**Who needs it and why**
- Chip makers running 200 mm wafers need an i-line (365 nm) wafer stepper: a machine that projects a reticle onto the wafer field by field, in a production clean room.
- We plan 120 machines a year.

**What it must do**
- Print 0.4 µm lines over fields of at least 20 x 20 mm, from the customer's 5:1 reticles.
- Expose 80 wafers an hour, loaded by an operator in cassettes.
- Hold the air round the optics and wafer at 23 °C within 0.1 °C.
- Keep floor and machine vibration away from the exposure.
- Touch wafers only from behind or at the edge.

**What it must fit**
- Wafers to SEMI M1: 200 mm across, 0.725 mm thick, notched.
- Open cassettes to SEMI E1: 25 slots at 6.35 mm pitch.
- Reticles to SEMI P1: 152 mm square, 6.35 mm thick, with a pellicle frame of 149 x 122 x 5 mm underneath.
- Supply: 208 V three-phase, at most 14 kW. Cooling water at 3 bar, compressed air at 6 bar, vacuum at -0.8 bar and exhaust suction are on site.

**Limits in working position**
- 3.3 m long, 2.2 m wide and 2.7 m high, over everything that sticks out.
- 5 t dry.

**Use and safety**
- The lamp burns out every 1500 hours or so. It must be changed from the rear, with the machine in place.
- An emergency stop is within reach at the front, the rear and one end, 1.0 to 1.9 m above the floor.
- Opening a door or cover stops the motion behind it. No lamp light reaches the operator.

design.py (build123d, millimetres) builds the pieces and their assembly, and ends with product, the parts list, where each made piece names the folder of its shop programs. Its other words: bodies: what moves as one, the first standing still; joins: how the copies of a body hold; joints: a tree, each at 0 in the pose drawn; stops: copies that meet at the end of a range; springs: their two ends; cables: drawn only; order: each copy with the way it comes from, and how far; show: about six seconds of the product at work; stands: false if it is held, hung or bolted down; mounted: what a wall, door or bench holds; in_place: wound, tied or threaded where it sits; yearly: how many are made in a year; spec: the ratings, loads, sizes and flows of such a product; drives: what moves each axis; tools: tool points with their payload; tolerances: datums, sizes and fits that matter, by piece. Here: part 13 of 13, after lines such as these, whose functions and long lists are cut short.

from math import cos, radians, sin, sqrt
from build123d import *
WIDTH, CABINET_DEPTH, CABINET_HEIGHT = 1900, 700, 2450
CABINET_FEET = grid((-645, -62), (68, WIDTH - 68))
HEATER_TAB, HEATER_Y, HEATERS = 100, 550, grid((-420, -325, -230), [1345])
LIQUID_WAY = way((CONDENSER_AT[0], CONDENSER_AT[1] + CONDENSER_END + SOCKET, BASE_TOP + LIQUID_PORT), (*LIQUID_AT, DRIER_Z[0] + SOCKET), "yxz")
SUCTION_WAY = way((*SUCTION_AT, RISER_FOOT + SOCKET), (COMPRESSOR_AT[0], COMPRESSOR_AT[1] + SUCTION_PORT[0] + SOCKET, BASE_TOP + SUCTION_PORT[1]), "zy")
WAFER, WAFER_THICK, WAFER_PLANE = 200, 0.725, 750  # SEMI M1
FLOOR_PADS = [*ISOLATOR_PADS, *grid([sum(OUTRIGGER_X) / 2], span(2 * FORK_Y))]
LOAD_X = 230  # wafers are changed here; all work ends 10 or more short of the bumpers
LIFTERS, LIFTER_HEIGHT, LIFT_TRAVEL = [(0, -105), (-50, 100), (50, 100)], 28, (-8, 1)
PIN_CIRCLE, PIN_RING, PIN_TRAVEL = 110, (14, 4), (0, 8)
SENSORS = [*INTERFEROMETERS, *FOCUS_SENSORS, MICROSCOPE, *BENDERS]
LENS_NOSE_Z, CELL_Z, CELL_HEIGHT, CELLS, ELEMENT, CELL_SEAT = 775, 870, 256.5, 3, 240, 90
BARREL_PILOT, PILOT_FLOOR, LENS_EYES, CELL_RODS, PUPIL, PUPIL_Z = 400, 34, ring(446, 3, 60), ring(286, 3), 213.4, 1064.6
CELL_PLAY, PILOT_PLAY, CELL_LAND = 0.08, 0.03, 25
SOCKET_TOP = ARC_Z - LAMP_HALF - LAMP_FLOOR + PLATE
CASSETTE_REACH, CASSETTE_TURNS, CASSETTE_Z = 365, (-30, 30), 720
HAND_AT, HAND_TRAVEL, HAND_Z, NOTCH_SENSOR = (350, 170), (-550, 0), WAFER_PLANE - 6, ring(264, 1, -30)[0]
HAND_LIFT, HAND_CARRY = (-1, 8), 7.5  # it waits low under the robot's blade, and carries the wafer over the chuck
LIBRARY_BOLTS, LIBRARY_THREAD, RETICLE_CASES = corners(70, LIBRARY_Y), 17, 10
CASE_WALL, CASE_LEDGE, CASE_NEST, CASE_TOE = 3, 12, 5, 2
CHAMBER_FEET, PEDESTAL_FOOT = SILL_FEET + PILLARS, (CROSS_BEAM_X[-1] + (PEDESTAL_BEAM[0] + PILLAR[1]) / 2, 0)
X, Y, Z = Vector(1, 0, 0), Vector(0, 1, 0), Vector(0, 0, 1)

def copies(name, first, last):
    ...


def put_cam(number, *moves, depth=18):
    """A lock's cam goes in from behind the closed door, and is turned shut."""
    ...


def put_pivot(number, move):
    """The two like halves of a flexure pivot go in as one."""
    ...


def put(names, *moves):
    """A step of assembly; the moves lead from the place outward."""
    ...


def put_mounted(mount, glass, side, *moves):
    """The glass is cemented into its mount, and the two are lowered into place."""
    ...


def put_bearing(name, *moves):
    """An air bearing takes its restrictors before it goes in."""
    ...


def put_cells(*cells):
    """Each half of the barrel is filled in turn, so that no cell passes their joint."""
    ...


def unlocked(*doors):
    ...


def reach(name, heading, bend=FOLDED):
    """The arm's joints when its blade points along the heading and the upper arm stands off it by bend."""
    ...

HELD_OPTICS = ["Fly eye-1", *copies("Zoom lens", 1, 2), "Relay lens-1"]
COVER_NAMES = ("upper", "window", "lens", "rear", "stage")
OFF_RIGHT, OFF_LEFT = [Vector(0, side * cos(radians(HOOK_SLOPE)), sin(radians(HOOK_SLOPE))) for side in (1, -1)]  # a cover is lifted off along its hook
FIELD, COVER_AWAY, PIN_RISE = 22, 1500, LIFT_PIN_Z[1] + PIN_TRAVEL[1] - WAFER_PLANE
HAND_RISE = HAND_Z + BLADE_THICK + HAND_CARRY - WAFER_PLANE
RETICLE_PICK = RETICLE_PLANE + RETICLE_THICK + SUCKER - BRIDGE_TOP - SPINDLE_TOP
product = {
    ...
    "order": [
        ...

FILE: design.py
        put(copies("Screw M6x20", 9, 12), 40 * Z),
        put(["Stage bumper-5", "Stage bumper-6"], 30 * Z),
        *put_bearing("Slider cheek-1", 80 * Z),
        *put_bearing("Slider cheek-2", 80 * Z),
        put(["Motor forcer-3"], 30 * Z),
        put(["Slider saddle-1"], 30 * Z),
        put(copies("Stage junction", 1, 3), 30 * Z),
        put(copies("Screw M6x110", 1, 4), 130 * Z),
        put(["Screw M6x20-13", "Screw M6x20-14"], 40 * Z),
        put([*copies("Lifter case", 1, 4), *copies("Lifter ram", 1, 4)], 30 * Z),
        put(["Pin ring-1"], 30 * Z),
        put(["Screw M4x12-85"], 30 * Z),
        {"group": "fine stage", "steps": [
            put(["Wafer table-1"]),
            put(["Servo case-1", "Servo rotor-1"], 40 * Z),
            put(copies("Screw M4x12", 1, 3), -30 * Z),
            put(["Preload spring-1"], -40 * Z),
            put(["Gimbal ring-1"], -30 * Z),
            *put_pivot(1, 50 * Y),
            *put_pivot(2, -50 * Y),
            put(["Piezo case-1", "Piezo tip-1"], -40 * Z),
            put(["Preload spring-2"], -30 * Z),
            put(["Focus plate-1"], -30 * Z),
            *put_pivot(3, -50 * X),
            *put_pivot(4, 50 * X),
            put(["Piezo case-2", "Piezo tip-2"], -30 * Z),
        ]},
        put(["@fine stage"], 30 * Z),
        put(copies("Screw M4x12", 4, 6), 70 * Z),
        put(["Stage mark-1"], 30 * Z),
        put(["Bar mirror-1", "Bar mirror-2"], 40 * Z),
        put(copies("Lift pin", 1, 3), 100 * Z),
        put(["Wafer chuck-1"], 30 * Z),
        put(copies("Screw M4x12", 7, 9), 40 * Z),
        put(["Wafer-1"], 30 * Z),
        put(copies("Column", 1, 4), 30 * Z),
        put(copies("Screw M12x45", 4, 11), 60 * Z, 1570 * Y),
        put(copies("Screw M12x45", 12, 15), 60 * Z, -410 * Y),
        put(copies("Screw M12x45", 16, 19), 60 * Z, 530 * Y),
        {"group": "lens plate", "steps": [
            put(["Lens plate-1"]),
            put(copies("Cable clamp", 5, 7), -30 * Z),
            put(copies("Sensor post", 1, len(SENSORS)), -30 * Z),
            put(copies("Interferometer", 1, 3), -30 * Z),
            put(["Focus sensor-1", "Focus sensor-2"], -30 * Z),
            put(["Alignment microscope-1"], -30 * Z),
            put(["Beam bender-2", "Beam bender-3"], -30 * Z),
        ]},
        put(["@lens plate"], 300 * Z),
        put(["Body duct-1"], 30 * X),
        put(["Screw M6x10-48", "Screw M6x10-49"], 70 * X),
        put(["Body duct-2"], 30 * Z),
        put(["Screw M6x10-50", "Screw M6x10-51"], 70 * Z),
        put(["Screw M12x45-20", "Screw M12x45-21"], -60 * Z, 1570 * Y),
        put(copies("Screw M12x45", 22, 25), -60 * Z, -410 * Y),
        put(copies("Screw M12x45", 26, 35), -60 * Z, 530 * Y),
        {"group": "projection lens", "steps": [
            put(["Lower barrel-1"]),
            *put_cells(1, 2),
            put(["Upper barrel-1"], CELL_HEIGHT * Z),
            put(copies("Screw M8x30", 12, 17), 50 * Z),
            *put_cells(3),
            put(["Barrel cap-1"], 30 * Z),
            put(copies("Screw M6x20", 15, 17), 40 * Z),
        ]},
        put(["@projection lens"], 360 * Z),
        put(copies("Screw M12x45", 36, 38), 80 * Z),
        put(copies("Bridge post", 1, 4), 30 * Z),
        put(["Reticle bridge-1"], 30 * Z),
        put(copies("Screw M12x45", 59, 62), 60 * Z),
        put(["Reticle stage base-1", "Reticle x frame-1", "Reticle y frame-1", "Theta ring-1"], 30 * Z),
        put(copies("Screw M6x20", 70, 73), 40 * Z),
        put(["Reticle table-1"], 40 * Z),
        put(["Cable clamp-3", "Cable clamp-4"], 30 * Z),
        put(["Theta block-1"], 30 * Z),
        put(["Screw M4x12-10", "Screw M4x12-11"], 40 * Z),
        put(["Piezo case-3", "Piezo tip-3"], -25 * X, 760 * Z),
        put(["Preload spring-3"], 30 * Z),
        put(["Theta block-2"], 20 * X, 30 * Z),
        put(copies("Screw M4x12", 80, 81), 40 * Z),
        put(["Reticle chuck-1"], 30 * Z),
        put(copies("Screw M4x12", 12, 14), 60 * Z),
        put(["Reticle-1"], 30 * Z),
        put(["Lift table case-1", "Lift table ram-1"], 30 * Z),
        put(copies("Screw M6x20", 74, 75), 40 * Z),
        put(["Servo adapter-1"], 30 * Z),
        put(["Screw M4x12-15", "Screw M4x12-82"], 30 * Z),
        put(["Servo case-2", "Servo rotor-2"], 30 * Z),
        put(["Screw M4x12-16", "Screw M4x12-17"], -20 * Z, 970 * Y),

        put(["Screw M4x12-18"], -20 * Z, -970 * Y),
        put(["Changer arm-1"], 30 * Z),
        put(copies("Screw M4x12", 19, 21), 30 * Z),
        put(["Hand valve-1"], 30 * Z),
        put(copies("Vacuum pad", 1, 8), -20 * Z, 1390 * Y),
        {"group": "wired stand", "steps": [
            put(["Bench stand-2"]),
            put(["Body duct-3"], 30 * X),
            put(["Screw M6x10-52", "Screw M6x10-53"], 70 * X),
        ]},
        put(["@wired stand"], 30 * Z),
        put(["Bench stand-1"], 30 * Z),
        put(copies("Screw M12x45", 39, 42), 60 * Z),
        put(["Sensor post-9", "Sensor post-10"], 30 * Z),
        {"group": "illuminator", "steps": [
            put(["Optical bench-1"]),
            put(["Mirror housing-1", "Mirror housing-2"], 30 * Z),
            put(copies("Screw M8x30", 18, 25), -60 * Z),
            put(["Condenser lens-1", "Collimator-1"], 80 * Z),
            put(["Band filter-1"], -50 * X),
            put(["Lock ring-1", "Lock ring-2"], 30 * Z),
            put(["Relay lens-1"], 320 * X),
            put(["Lock ring-3"], 30 * X),
            put(["Lock ring-4"], -30 * X),
            put(["Fold mirror-1"], 30 * Vector(0.7071, 0, 0.7071)),
            put(["Fold mirror-2"], 30 * Vector(-0.7071, 0, 0.7071)),
            put(copies("Mirror clip", 1, 4), 60 * Vector(0.7071, 0, 0.7071)),
            put(copies("Mirror clip", 5, 8), 60 * Vector(-0.7071, 0, 0.7071)),
            put(["Panel screw-181", "Panel screw-182"], 30 * Y),
            put(copies("Panel screw", 183, 186), -30 * Y),
            put(["Panel screw-187", "Panel screw-188"], 30 * Y),
            {"group": "turret", "steps": [
                put(["Turret upright-1"]),
                put(["Servo case-3", "Servo rotor-3"], -30 * X),
                put(copies("Screw M4x12", 22, 24), 40 * X),
                put(["Aperture turret-1"], -30 * X),
                put(copies("Panel screw", 189, 191), -30 * X),
            ]},
            put(["@turret"], 30 * Z),
            put(["Optic holder-4"], -40 * X, 300 * Z),
            {"group": "masking unit", "steps": [
                put(["Masking upright-1"]),
                put([*copies("Blade slide", 1, 4), *copies("Blade carriage", 1, 4)], 30 * X),
                put(["Masking blade-2", "Masking blade-4"], 30 * X),
                put(["Masking blade-1", "Masking blade-3"], 30 * X),
                put(copies("Panel screw", 192, 199), 30 * X),
                put(copies("Screw M4x12", 25, 32), -40 * X),
            ]},
            put(["@masking unit"], 30 * Z),
            *put_mounted("Optic holder-1", HELD_OPTICS[0], X, 300 * Z),
            *put_mounted("Optic holder-2", HELD_OPTICS[1], X, 10 * X, 300 * Z),
            *put_mounted("Optic holder-3", HELD_OPTICS[2], X, 300 * Z),
            put(["Pick off-1"], 300 * Z),
            put(copies("Screw M6x20", 18, 31), -60 * Z),
            {"group": "lamp house", "steps": [
                put(["Lamp house floor-1"]),
                put(["Collar 75-4"], 30 * Z),
                put(["Light trap-1"], 30 * Z),
                put(["Lamp house wall-1"], 30 * Z),
                put(["Lamp house side-1"], 720 * Z),
                put(["Ellipse shelf-1"], 400 * Z),
                put(["Collar 100-9"], 50 * Y),
                put(["Lamp house lid-1"], 30 * Z),
                put(["Collar 50-5"], 50 * Z),
                put(["Collar 50-4"], 30 * Z),
                put(["Lamp igniter-1"], 65 * Z, 30 * Y, -310 * X),
                put(copies("Screw M6x10", 56, 57), 85 * Z, 30 * Y, -310 * X),
                put(["Power connector-2"], -30 * Z),
                put(["Earth stud-3"], 30 * Z, -150 * X),
                put(["Door switch-19"], 10 * Z, -60 * X),
                put(["Loom gland-6"], 30 * X),
                put(["Panel nut-48"], -350 * X),
                put(["Grommet-9"], 15 * Z, 40 * Y, -80 * X),
                put(["Lamp thermostat-1", "Airflow switch-2"], 30 * X),
                put(["Lamp stage-1"], -(SOCKET_TOP + 30) * Z),
                put(copies("Screw M6x10", 54, 55), -70 * Z),
                put(["Ellipse mirror-1"], 120 * Z, -310 * X),
                put(copies("Screw M6x10", 37, 39), 120 * Z, -310 * X),
                put(["Mercury lamp-1"], 254 * Z, 30 * Y, -210 * X),
                put(["Servo case-4", "Servo rotor-4"], -40 * Z, -280 * X),
                put(copies("Panel screw", 200, 202), 30 * Z),
                put(["Shutter vane-1"], -30 * Y, -340 * X),
                put(copies("Panel screw", 203, 205), -15 * Z, -260 * X),
            ]},
            put(copies("Reticle microscope", 1, 2), -30 * Z),
            put(copies("Screw M6x20", 66, 69), -50 * Z),
            put(["Dose sensor-1"], 320 * Z),
            put(["@lamp house"], -30 * Z),
            put(copies("Screw M6x20", 32, 34), -25 * Z, -50 * X),
            put(["Screw M6x20-35"], -25 * Z, 20 * Y, -330 * X),
            put(["Lamp cover-1"], -30 * X),
            put(copies("Panel screw", 206, 209), -30 * X),
        ]},
        put(["@illuminator"], 740 * Z),
        put(copies("Screw M8x30", 26, 31), 60 * Z),
        put(["Illuminator hood-1"], 350 * Z),
        put(copies("Panel screw", 210, 211), -30 * Y),
        put(copies("Panel screw", 212, 213), 30 * Y),
        put(["Hood cap-1"], -300 * X),
        put(copies("Panel screw", 319, 320), -30 * Y),
        put(copies("Panel screw", 321, 322), 30 * Y),
        put(copies("Service hatch", 1, 2), -30 * Y),
        put(copies("Panel screw", 298, 305), -30 * Y),
        put(["Cassette nest-1"], 30 * Z),
        put(copies("Screw M4x12", 77, 79), 30 * Z),
        put(["Wafer lift rail-1", "Actuator carriage-1"], 610 * Y),
        put(copies("Screw M6x20", 36, 39), 50 * Y),
        {"group": "wafer robot", "steps": [
            put(["Wafer lift bracket-1"]),
            put(["Servo case-5", "Servo rotor-5"], 30 * Z),
            put(copies("Screw M4x12", 33, 35), -40 * Z),
            put(["Arm link-1"], 30 * Z),
            put(copies("Screw M4x12", 36, 38), 40 * Z),
            put(["Servo case-6", "Servo rotor-6"], 30 * Z),
            put(copies("Screw M4x12", 39, 41), -40 * Z),
            put(["Arm link-2"], 30 * Z),
            put(copies("Screw M4x12", 42, 44), 40 * Z),
            put(["Servo case-7", "Servo rotor-7"], 30 * Z),
            put(["Screw M4x12-45"], -40 * Z),
            put(["Screw M4x12-46"], -20 * Z, -90 * Y),
            put(["Screw M4x12-47"], -40 * Z),
            {"group": "wafer blade", "steps": [
                put(["Wafer blade-1"]),
                put(["Wafer blade foil-1"], -30 * Z),
            ]},
            put(["@wafer blade"], 30 * Z),
            put(copies("Screw M4x12", 48, 50), 30 * Z),
        ]},
        put(["@wafer robot"], 450 * Z),
        put(copies("Screw M6x20", 40, 43), 40 * Y),
        put(["Reticle lift rail-1", "Actuator carriage-2"], 30 * Y),
        put(copies("Screw M6x20", 44, 47), 50 * Y),
        {"group": "reticle robot", "steps": [
            put(["Reticle lift bracket-1"]),
            put(["Servo case-8", "Servo rotor-8"], 30 * Z),
            put(copies("Screw M4x12", 51, 53), -40 * Z),
            put(["Arm link-3"], 30 * Z),
            put(copies("Screw M4x12", 54, 56), 40 * Z),
            put(["Servo case-9", "Servo rotor-9"], 30 * Z),
            put(copies("Screw M4x12", 57, 59), -40 * Z),
            put(["Arm link-4"], 30 * Z),
            put(copies("Screw M4x12", 60, 62), 40 * Z),
            put(["Servo case-10", "Servo rotor-10"], 30 * Z),
            put(["Screw M4x12-63"], -40 * Z),
            put(["Screw M4x12-64"], -20 * Z, -230 * Y),
            put(["Screw M4x12-65"], -40 * Z),
            {"group": "reticle blade", "steps": [
                put(["Reticle blade-1"]),
                put(["Reticle blade foil-1"], -30 * Z),
            ]},
            put(["@reticle blade"], 30 * Z),
            put(copies("Screw M4x12", 66, 68), 30 * Z),
        ]},
        put(["@reticle robot"], 100 * Z),
        put(copies("Screw M6x20", 48, 51), 40 * Y),
        put(["Lift table case-2", "Lift table ram-2"], 30 * Z),
        put(copies("Screw M6x20", 76, 77), 40 * Z),
        put(["Servo adapter-2"], 30 * Z),
        put(["Screw M4x12-69", "Screw M4x12-83"], 30 * Z),
        put(["Servo case-11", "Servo rotor-11"], 30 * Z),
        put(["Screw M4x12-70", "Screw M4x12-71"], -20 * Z, 970 * Y),
        put(["Screw M4x12-72"], -20 * Z, 490 * X),
        put(["Aligner chuck-1"], 30 * Z),
        put(copies("Screw M4x12", 73, 75), 40 * Z),
        put(["Notch sensor-1"], 30 * Z),
        put(["Hand rail-1", "Actuator carriage-3"], 790 * X),
        put(["Screw M6x20-52"], 24 * Z, -1130 * Y),
        put(["Screw M6x20-53"], 24 * Z, 770 * Y),
        put(["Screw M6x20-54", "Screw M6x20-55"], 60 * Z),
        put(["Hand riser-1"], 30 * Z),
        put(["Screw M6x20-56", "Screw M6x20-57"], 60 * Z),
        put(["Lift table case-3", "Lift table ram-3"], 40 * Z),
        put(copies("Screw M6x20", 78, 79), 40 * Z),
        {"group": "hand", "steps": [
            put(["Send in hand-1"]),
            put(["Hand foil-1"], -30 * Z),
        ]},
        put(["@hand"], 5 * Z, 460 * X),
        put(["Screw M4x12-76", "Screw M4x12-84"], 40 * Z),
        put(["Cassette sensor-1", "Cassette sensor-2"], -30 * Z, 120 * X),
        put(["Door switch-4", "Door switch-5"], -30 * Z, 60 * X),
        put(["Wafer cassette-1", "Wafer cassette-2"], 30 * Z),
        put(copies("Wafer", 2, 3), 215 * Vector(-0.866, -0.5, 0), 1640 * Z),
        {"group": "chamber", "steps": [
            put(["Pillar-1"]),
            put(["Pillar-2"], 30 * Z),
            put(["Side girder-1", "Side girder-2"], 2180 * Z),
            put(["Side girder-3", "Side girder-4"], 70 * Z),
            put(["Rear post-1", "Rear post-2"], -30 * X),
            put(["Cross girder-1", "Cross girder-2"], 70 * Z),
            put(["Front girder-1"], 70 * X),
            put(["Cable trough-4"], -30 * X),
            put(["Cable trough-5"], -60 * Z),
            put(["Library post-1", "Library post-2"], 30 * Z),
            put(copies("Sole plate", 1, 4), -30 * Z),
            put(["Sole plate-5", "Sole plate-6"], -30 * Z),
            put(["Cross rail-7", "Cross rail-8"], 60 * Y),
            put(["Side seat frame-1"], 30 * Y),
            put(["Side seat frame-2"], -30 * Y),
            put(["Front side frame-1"], 30 * Y),
            put(["Front side frame-2"], -30 * Y),
            put(["Side shelf-1"], -170 * Y, -140 * Z),
            put(["Side shelf-2", "Side shelf-3"], -170 * Y, 910 * X),
            put(["Library deck-1"], 135 * Y, 1000 * Z),
            put(["Front seat frame-1"], 30 * X),
            put(["Console plate-1"], -30 * X),
            put(["Keyboard well-1"], -30 * X),
            put(["Fascia-1"], 30 * X),
            put(["Console door-1"], 30 * X),
            put(["Hinge frame leaf-3", "Hinge frame leaf-4", "Hinge door leaf-3", "Hinge door leaf-4"], 30 * X),
            put(["Chamber roof-1"], 30 * Z),
            {"group": "near plenum", "steps": [put(["Ceiling plenum-1"]), put(copies("Corner bar", 5, 8), 100 * Z)]},
            put(["@near plenum"], -30 * Z),
            {"group": "far plenum", "steps": [put(["Ceiling plenum-2"]), put(copies("Corner bar", 9, 12), 100 * Z)]},
            put(["@far plenum"], -155 * Z, 1820 * X),
            {"group": "loader plenum", "steps": [put(["Loader plenum-1"]), put(copies("Corner bar", 13, 16), 100 * Z)]},
            put(["@loader plenum"], -100 * Z),
            put(["Roof hood-1"], 30 * Z),
            put(["Collar 125-6", "Collar 125-7"], -30 * X),
            put(["Far roof hood-1"], 30 * Z),
            put(["Collar 150-5", "Collar 150-6"], -30 * X),
            {"group": "desk", "steps": [
                put(["Desk panel-1"]),
                put(copies("Panel stud", 1, 4), 30 * X),
                put(["Keyboard flap-1"], 30 * X),
                put(["Torque hinge frame leaf-1", "Torque hinge flap leaf-1"], 30 * X),
                put(["Flush latch-6"], 30 * X),
                put(["Keyboard-1"], -30 * X),
            ]},
            put(["@desk"], 40 * X),
            put(["Stud nut-1", "Stud nut-2"], -30 * X),
            put(["Stud nut-3", "Stud nut-4"], -10 * X, -640 * Z),
            put(copies("Levelling foot", 5, 10), -60 * Z),
            put(["Earth stud-2"], -100 * Y, -100 * X),
            put(copies("Door switch", 8, 10), -45 * Z, -60 * Y),
            put(copies("Door switch", 13, 15), -45 * Z, 60 * Y),
            put(copies("Door switch", 11, 12), 8 * Z, -60 * Y),
            put(copies("Door switch", 16, 17), 8 * Z, 60 * Y),
            put(["Ceiling filter-1"], -30 * Z),
            put(["Ceiling filter-2"], -30 * Z, 1820 * X),
            put(copies("Panel screw", 214, 237), -100 * Z),
            {"group": "library", "steps": [
                put(["Library side-1"]),
                put(["Library side-2"], 30 * Y),
                put(["Library top-1"], 30 * Z),
                put(copies("Screw M6x20", 58, 61), 30 * Z),
            ]},
            put(["@library"], -125 * X, 1630 * Y),
            put(["Ceiling filter-3"], -100 * Z, -1870 * X),
            put(copies("Panel screw", 286, 297), -80 * Z, -1900 * X),
            put(copies("Screw M6x20", 62, 65), -30 * Z),
            {"group": "loaded case", "steps": [put(["Reticle case-11"]), put(["Reticle-2"], (CASE_NEST + 0.5) * Z, -200 * X)]},
            put(["@loaded case"], (CASE_TOE + 0.2) * Z, 260 * X),
            put(["Disk unit-1"], 220 * X),
            put(["Touch screen-1", "Screen glass-1"], 80 * X),
            put(["Monitor plate-1"], 30 * X),
            put(["Alignment monitor-1"], 260 * X),
            put(copies("Panel screw", 238, 243), -30 * X),
            put(["Key plate-1"], 30 * X),
            put(copies("Red key", 1, 5), 30 * X),
            put(["Green key-1", "Green key-2"], 30 * X),
            put(copies("White key", 1, 11), 30 * X),
            put(["Joystick-1", "Joystick-2"], 30 * X),
            put(["Buzzer-1"], 30 * X),
            put(copies("Panel nut", 32, 40), -30 * X),
            put(["Stop switch-3", "Stop button-3"], 30 * X),
            put(["Key lock-4"], 30 * X),
            put_cam(4, -1900 * X),
            put(["Code reader-1"], 30 * X),
            put(["Panel nut-41", "Panel nut-42"], -30 * X),
            put(["Key interface-1"], 5 * Z, -30 * X),
            put(["Screw M6x10-46", "Screw M6x10-47"], 20 * Z, -30 * X),
            put(["Door switch-6"], 30 * Z, 60 * X),
            put(["Door switch-7"], 30 * Z, -60 * X),
            put(["Amplifier crate-1"], 260 * Y),
            put(["Pneumatic unit-1"], 250 * Y),
            put(["Console computer-1"], 260 * Y),
            put(copies("Screw M6x10", 40, 45), 20 * Z, 170 * Y),
            {"group": "left wafer door", "steps": [
                put(["Wafer door-1"]),
                put(["Pivot post-1", "Pivot post-2", "Pivot clip-1", "Pivot clip-2"], -40 * Y),
                put(["Door grip-1"], 30 * X),
                put(["Door strike-1", "Door strike-2"], 40 * Y),
            ]},
            put(["@left wafer door"], 30 * X),
            {"group": "right wafer door", "steps": [
                put(["Wafer door-2"]),
                put(["Pivot post-3", "Pivot post-4", "Pivot clip-3", "Pivot clip-4"], 40 * Y),
                put(["Door grip-2"], 30 * X),
                put(["Door strike-3", "Door strike-4"], -40 * Y),
            ]},
            put(["@right wafer door"], 30 * X),
            {"group": "reticle door", "steps": [
                put(["Reticle door-1"]),
                put(["Pivot post-5", "Pivot post-6", "Pivot clip-5", "Pivot clip-6"], -40 * Y),
                put(["Door grip-3"], 30 * X),
                put(["Door strike-5"], 40 * Y),
            ]},
            put(["@reticle door"], 30 * X),
            put(copies("Panel screw", 244, 249), -30 * X),
            {"group": "kick panel", "steps": [
                put(["Kick panel-1"]),
                put(copies("Panel stud", 5, 8), 30 * X),
            ]},
            put(["@kick panel"], 30 * X),
            {"group": "upper panel", "steps": [
                put(["Upper panel-1"]),
                put(copies("Panel stud", 9, 12), 30 * X),
            ]},
            put(["@upper panel"], 30 * X),
            put(copies("Stud nut", 5, 8), -10 * X, -160 * Z),
            put(["Stud nut-9"], -30 * X),
            put(["Stud nut-10"], -12 * X, -200 * Z, -1900 * X),
            put(["Stud nut-11"], -200 * X, 90 * Y),
            put(["Stud nut-12"], -75 * X, -2280 * Z),
        ]},
        put(["@chamber"], 2230 * Z),
        put(copies("Reticle case", 1, RETICLE_CASES), (CASE_TOE + 0.2) * Z, 210 * X),
        put(["Library window-1"], 30 * X),
        put(copies("Panel screw", 250, 255), 30 * X),
        put(["Side hatch-1"], 30 * Y),
        put(["Side hatch-2"], -30 * Y),
        put(copies("Panel screw", 256, 259), 30 * Y),
        put(copies("Panel screw", 260, 263), -30 * Y),
        {"group": "right upper cover", "steps": [
            put(["Upper cover-1"]),
            put(["Cover hook-1"], -30 * Y),
            put(["Flush latch-7", "Flush latch-8"], 30 * Y),
            put(["Key lock-5"], 30 * Y),
        ]},
        put(["@right upper cover"], 30 * OFF_RIGHT, 40 * Y),
        put_cam(5, -600 * X, 50 * Y),
        {"group": "left upper cover", "steps": [
            put(["Upper cover-2"]),
            put(["Cover hook-6"], 30 * Y),
            put(["Flush latch-9", "Flush latch-10"], -30 * Y),
            put(["Key lock-6"], -30 * Y),
        ]},
        put(["@left upper cover"], 30 * OFF_LEFT, -40 * Y),
        put_cam(6, -600 * X, -70 * Y),
        {"group": "right lens cover", "steps": [
            put(["Lens cover-1"]),
            put(["Cover hook-3"], -30 * Y),
            put(["Flush latch-11", "Flush latch-12"], 30 * Y),
            put(["Key lock-7"], 30 * Y),
        ]},
        put(["@right lens cover"], 30 * OFF_RIGHT, 40 * Y),
        put_cam(7, -400 * X, 50 * Y),
        {"group": "left lens cover", "steps": [
            put(["Lens cover-2"]),
            put(["Cover hook-8"], 30 * Y),
            put(["Flush latch-13", "Flush latch-14"], -30 * Y),
            put(["Key lock-8"], -30 * Y),
        ]},
        put(["@left lens cover"], 30 * OFF_LEFT, -40 * Y),
        put_cam(8, -400 * X, -70 * Y),
        {"group": "right rear cover", "steps": [
            put(["Lens cover-3"]),
            put(["Cover hook-4"], -30 * Y),
            put(["Flush latch-15", "Flush latch-16"], 30 * Y),
            put(["Key lock-9"], 30 * Y),
        ]},
        put(["@right rear cover"], 30 * OFF_RIGHT, 40 * Y),
        put_cam(9, -200 * Z, -20 * Y, -1000 * Z, 70 * Y),
        {"group": "left rear cover", "steps": [
            put(["Lens cover-4"]),
            put(["Cover hook-9"], 30 * Y),
            put(["Flush latch-17", "Flush latch-18"], -30 * Y),
            put(["Key lock-10"], -30 * Y),
        ]},
        put(["@left rear cover"], 30 * OFF_LEFT, -40 * Y),
        put_cam(10, -200 * Z, 20 * Y, -1000 * Z, -90 * Y),
        {"group": "right window cover", "steps": [
            put(["Window cover-1"]),
            put(["Cover hook-2"], -30 * Y),
            put(["Side pane-1"], -30 * Y),
            put(["Flush latch-23", "Flush latch-24"], 30 * Y),
            put(["Key lock-13"], 30 * Y),
        ]},
        put(["@right window cover"], 30 * OFF_RIGHT, 40 * Y),
        put_cam(13, -80 * X, -1930 * Y),
        {"group": "left window cover", "steps": [
            put(["Window cover-2"]),
            put(["Cover hook-7"], 30 * Y),
            put(["Side pane-2"], 30 * Y),
            put(["Flush latch-25", "Flush latch-26"], -30 * Y),
            put(["Key lock-14"], -30 * Y),
        ]},
        put(["@left window cover"], 30 * OFF_LEFT, -40 * Y),
        put_cam(14, 10 * Y, -500 * X, -80 * Y),
        {"group": "right stage cover", "steps": [
            put(["Stage cover-1"]),
            put(["Cover hook-5"], -30 * Y),
            put(["Flush latch-19", "Flush latch-20"], 30 * Y),
            put(["Key lock-11"], 30 * Y),
        ]},
        put(["@right stage cover"], 30 * OFF_RIGHT, 40 * Y),
        put_cam(11, -300 * Z, -1930 * Y),
        {"group": "left stage cover", "steps": [
            put(["Stage cover-2"]),
            put(["Cover hook-10"], 30 * Y),
            put(["Flush latch-21", "Flush latch-22"], -30 * Y),
            put(["Key lock-12"], -30 * Y),
        ]},
        put(["@left stage cover"], 30 * OFF_LEFT, -40 * Y),
        put_cam(12, 80 * Y, -600 * X, -150 * Y),
        {"group": "back panel", "steps": [
            put(["Back panel-1"]),
            put(["Cross girder-3", "Stud nut-13", "Stud nut-14"], -30 * X),
            put(["Far post-5", "Far post-6"], 30 * X),
            put(copies("Collar 125", 8, 10), -30 * X),
            put(["Stage plenum-1"], -30 * X),
            put(["Supply trunk-1"], -30 * X),
            put(["Collar 100-5", "Collar 75-2", "Collar 100-6", "Collar 150-7"], -30 * X),
            put(["Branch inlet-1", "Exhaust box-1"], -30 * X),
            put(["Collar 100-7", "Collar 100-8"], -30 * Y),
            put(["Collar 125-11", "Collar 125-12"], -30 * Z),
            put(["Collar 75-3", "Collar 50-3"], 30 * X),
            put(["Power connector-4", *copies("Loom socket", 4, 5), "Multi coupling-1", "Multi coupling-2"], -30 * X),
            put(copies("Panel nut", 51, 55), 30 * X),
            put(["Stage filter-1"], 30 * X),
            put(copies("Panel screw", 264, 271), 30 * X),
        ]},
        put(["@back panel"], -320 * X, -2290 * Z),
        put(copies("Panel screw", 272, 279), -15 * X, 2270 * Z),
        put(copies("Panel screw", 323, 328), -30 * X),
        put(copies("Screw M4x12", 86, 89), -30 * Y),
        put(copies("Screw M4x12", 90, 93), 30 * Y),
        put(["Lamp boot-1"], -40 * Y, -105 * X, -1000 * Y),
        put(["Lamp boot-2"], 40 * Y, -105 * X, 1000 * Y),
        put(["Gap cover-1"], -300 * X, 700 * Y),
        put(["Gap cover-2"], -300 * X, 700 * Y),
        put(copies("Thumb screw", 7, 8), -300 * X, 700 * Y),
        put(["Lamp exhaust-1"], 30 * Y, -200 * X),
    ],
    "show": [
        {"move": unlocked("lamp door", "rack door fold", *[f"left {name} cover" for name in COVER_NAMES]), "seconds": 0.3},
        {"move": {"left wafer door": 90, "right wafer door": 90, "reticle door": 90, "keyboard flap": 90, "lamp door": 100, "rack door": 60, "rack door fold": 60, "control door": 90,
                  **{f"left {name} cover": COVER_AWAY for name in COVER_NAMES}}, "seconds": 1},
        {"move": {"wafer lift": 72, "reticle lift": 144, **reach("wafer", CASSETTE_TURNS[1]), "stage x": LOAD_X, "pin lift": PIN_TRAVEL[1], "wafer off chuck": PIN_RISE, "blower": 360}, "seconds": 1},
        {"move": {**reach("wafer", CASSETTE_TURNS[1], 54), **reach("reticle", 0, 58), "aligner turn": 180, "blower": 720}, "seconds": 0.6},
        {"move": {**reach("wafer", CASSETTE_TURNS[1]), **reach("reticle", 0), "aligner lift": LIFT_TRAVEL[0], "hand lift": HAND_CARRY, "turret": 90, "blower": 1080}, "seconds": 0.6},
        {"move": {"send in": HAND_TRAVEL[0], "changer turn": -90, **reach("wafer", 90), **{f"blade {k}": 15 for k in range(1, 5)}, "blower": 1440}, "seconds": 1.1},
        {"move": {"changer lift": RETICLE_PICK, "pin lift": PIN_TRAVEL[1] + HAND_RISE - PIN_RISE - 1, "wafer off chuck": HAND_RISE}, "seconds": 0.4},
        {"move": {"changer lift": 0, "pin lift": PIN_TRAVEL[1], "wafer off chuck": PIN_RISE}, "seconds": 0.4},
        {"move": {"send in": 0, "changer turn": 0, "wafer lift": 10, "reticle lift": 0, "blower": 1800}, "seconds": 1.1},
        {"move": {"pin lift": 0, "hand lift": 0, "wafer off chuck": 0, "stage x": -3 * FIELD, "stage y": -3 * FIELD, "chuck theta": 1, "reticle x": 0.5, "reticle y": -0.5, "reticle theta": 0.3}, "seconds": 1},
        *[{"move": {"stage x": x * FIELD, "stage y": y * FIELD, "tilt x": y / 10, "tilt y": x / 10, "focus": (x + y) / 20, "shutter": 180 * shot}, "seconds": 0.3}
          for shot, (x, y) in enumerate([(-3, 0), (-3, 3), (0, 3), (0, 0), (0, -3), (3, -3)], 1)],
    ],
    "tolerances": {"Lower barrel": {"features": [{"at": [BARREL_PILOT / 2, 0, PILOT_FLOOR + 2], "size": "H6"}]},
                   "Upper barrel": {"features": [{"at": [(BARREL_PILOT - PILOT_PLAY) / 2, 0, 2], "size": "h6"}]}},
    # Cabinet, pedestal and chamber do not touch; each is anchored to the floor, and the anchors keep the feet from turning.
    "stands": False,
    "mounted": [*copies("Levelling foot", 1, len([*CABINET_FEET, *CHAMBER_FEET, PEDESTAL_FOOT])), *copies("Pedestal pad", 1, len(FLOOR_PADS))],
    "spec": {
        "grams": 4_200_000,
        "size": [None, WIDTH, CABINET_HEIGHT],
        "volts": 208,
        "watts": 12000,
        "flows": [{"of": "R-407C", "bar": 16, "in": list(LIQUID_WAY[0]), "out": list(SUCTION_WAY[-1]), "bore": 3}],  # condenser to compressor, by drier, valve and cooler
        "wafer": WAFER,
        "hot": {"Mercury lamp-1": 650, **dict.fromkeys(copies("Air heater", 1, len(HEATERS)), 120)},
        "range_c": [22.9, 23.1],
        "mates": [["Wafer chuck-1", "wafer chuck 200"], ["Wafer-1", "wafer 200"], ["Wafer cassette-1", "wafer slots 200"], ["Reticle-1", "mask 152"], ["Reticle chuck-1", "mask nest 152"]],
    },
}
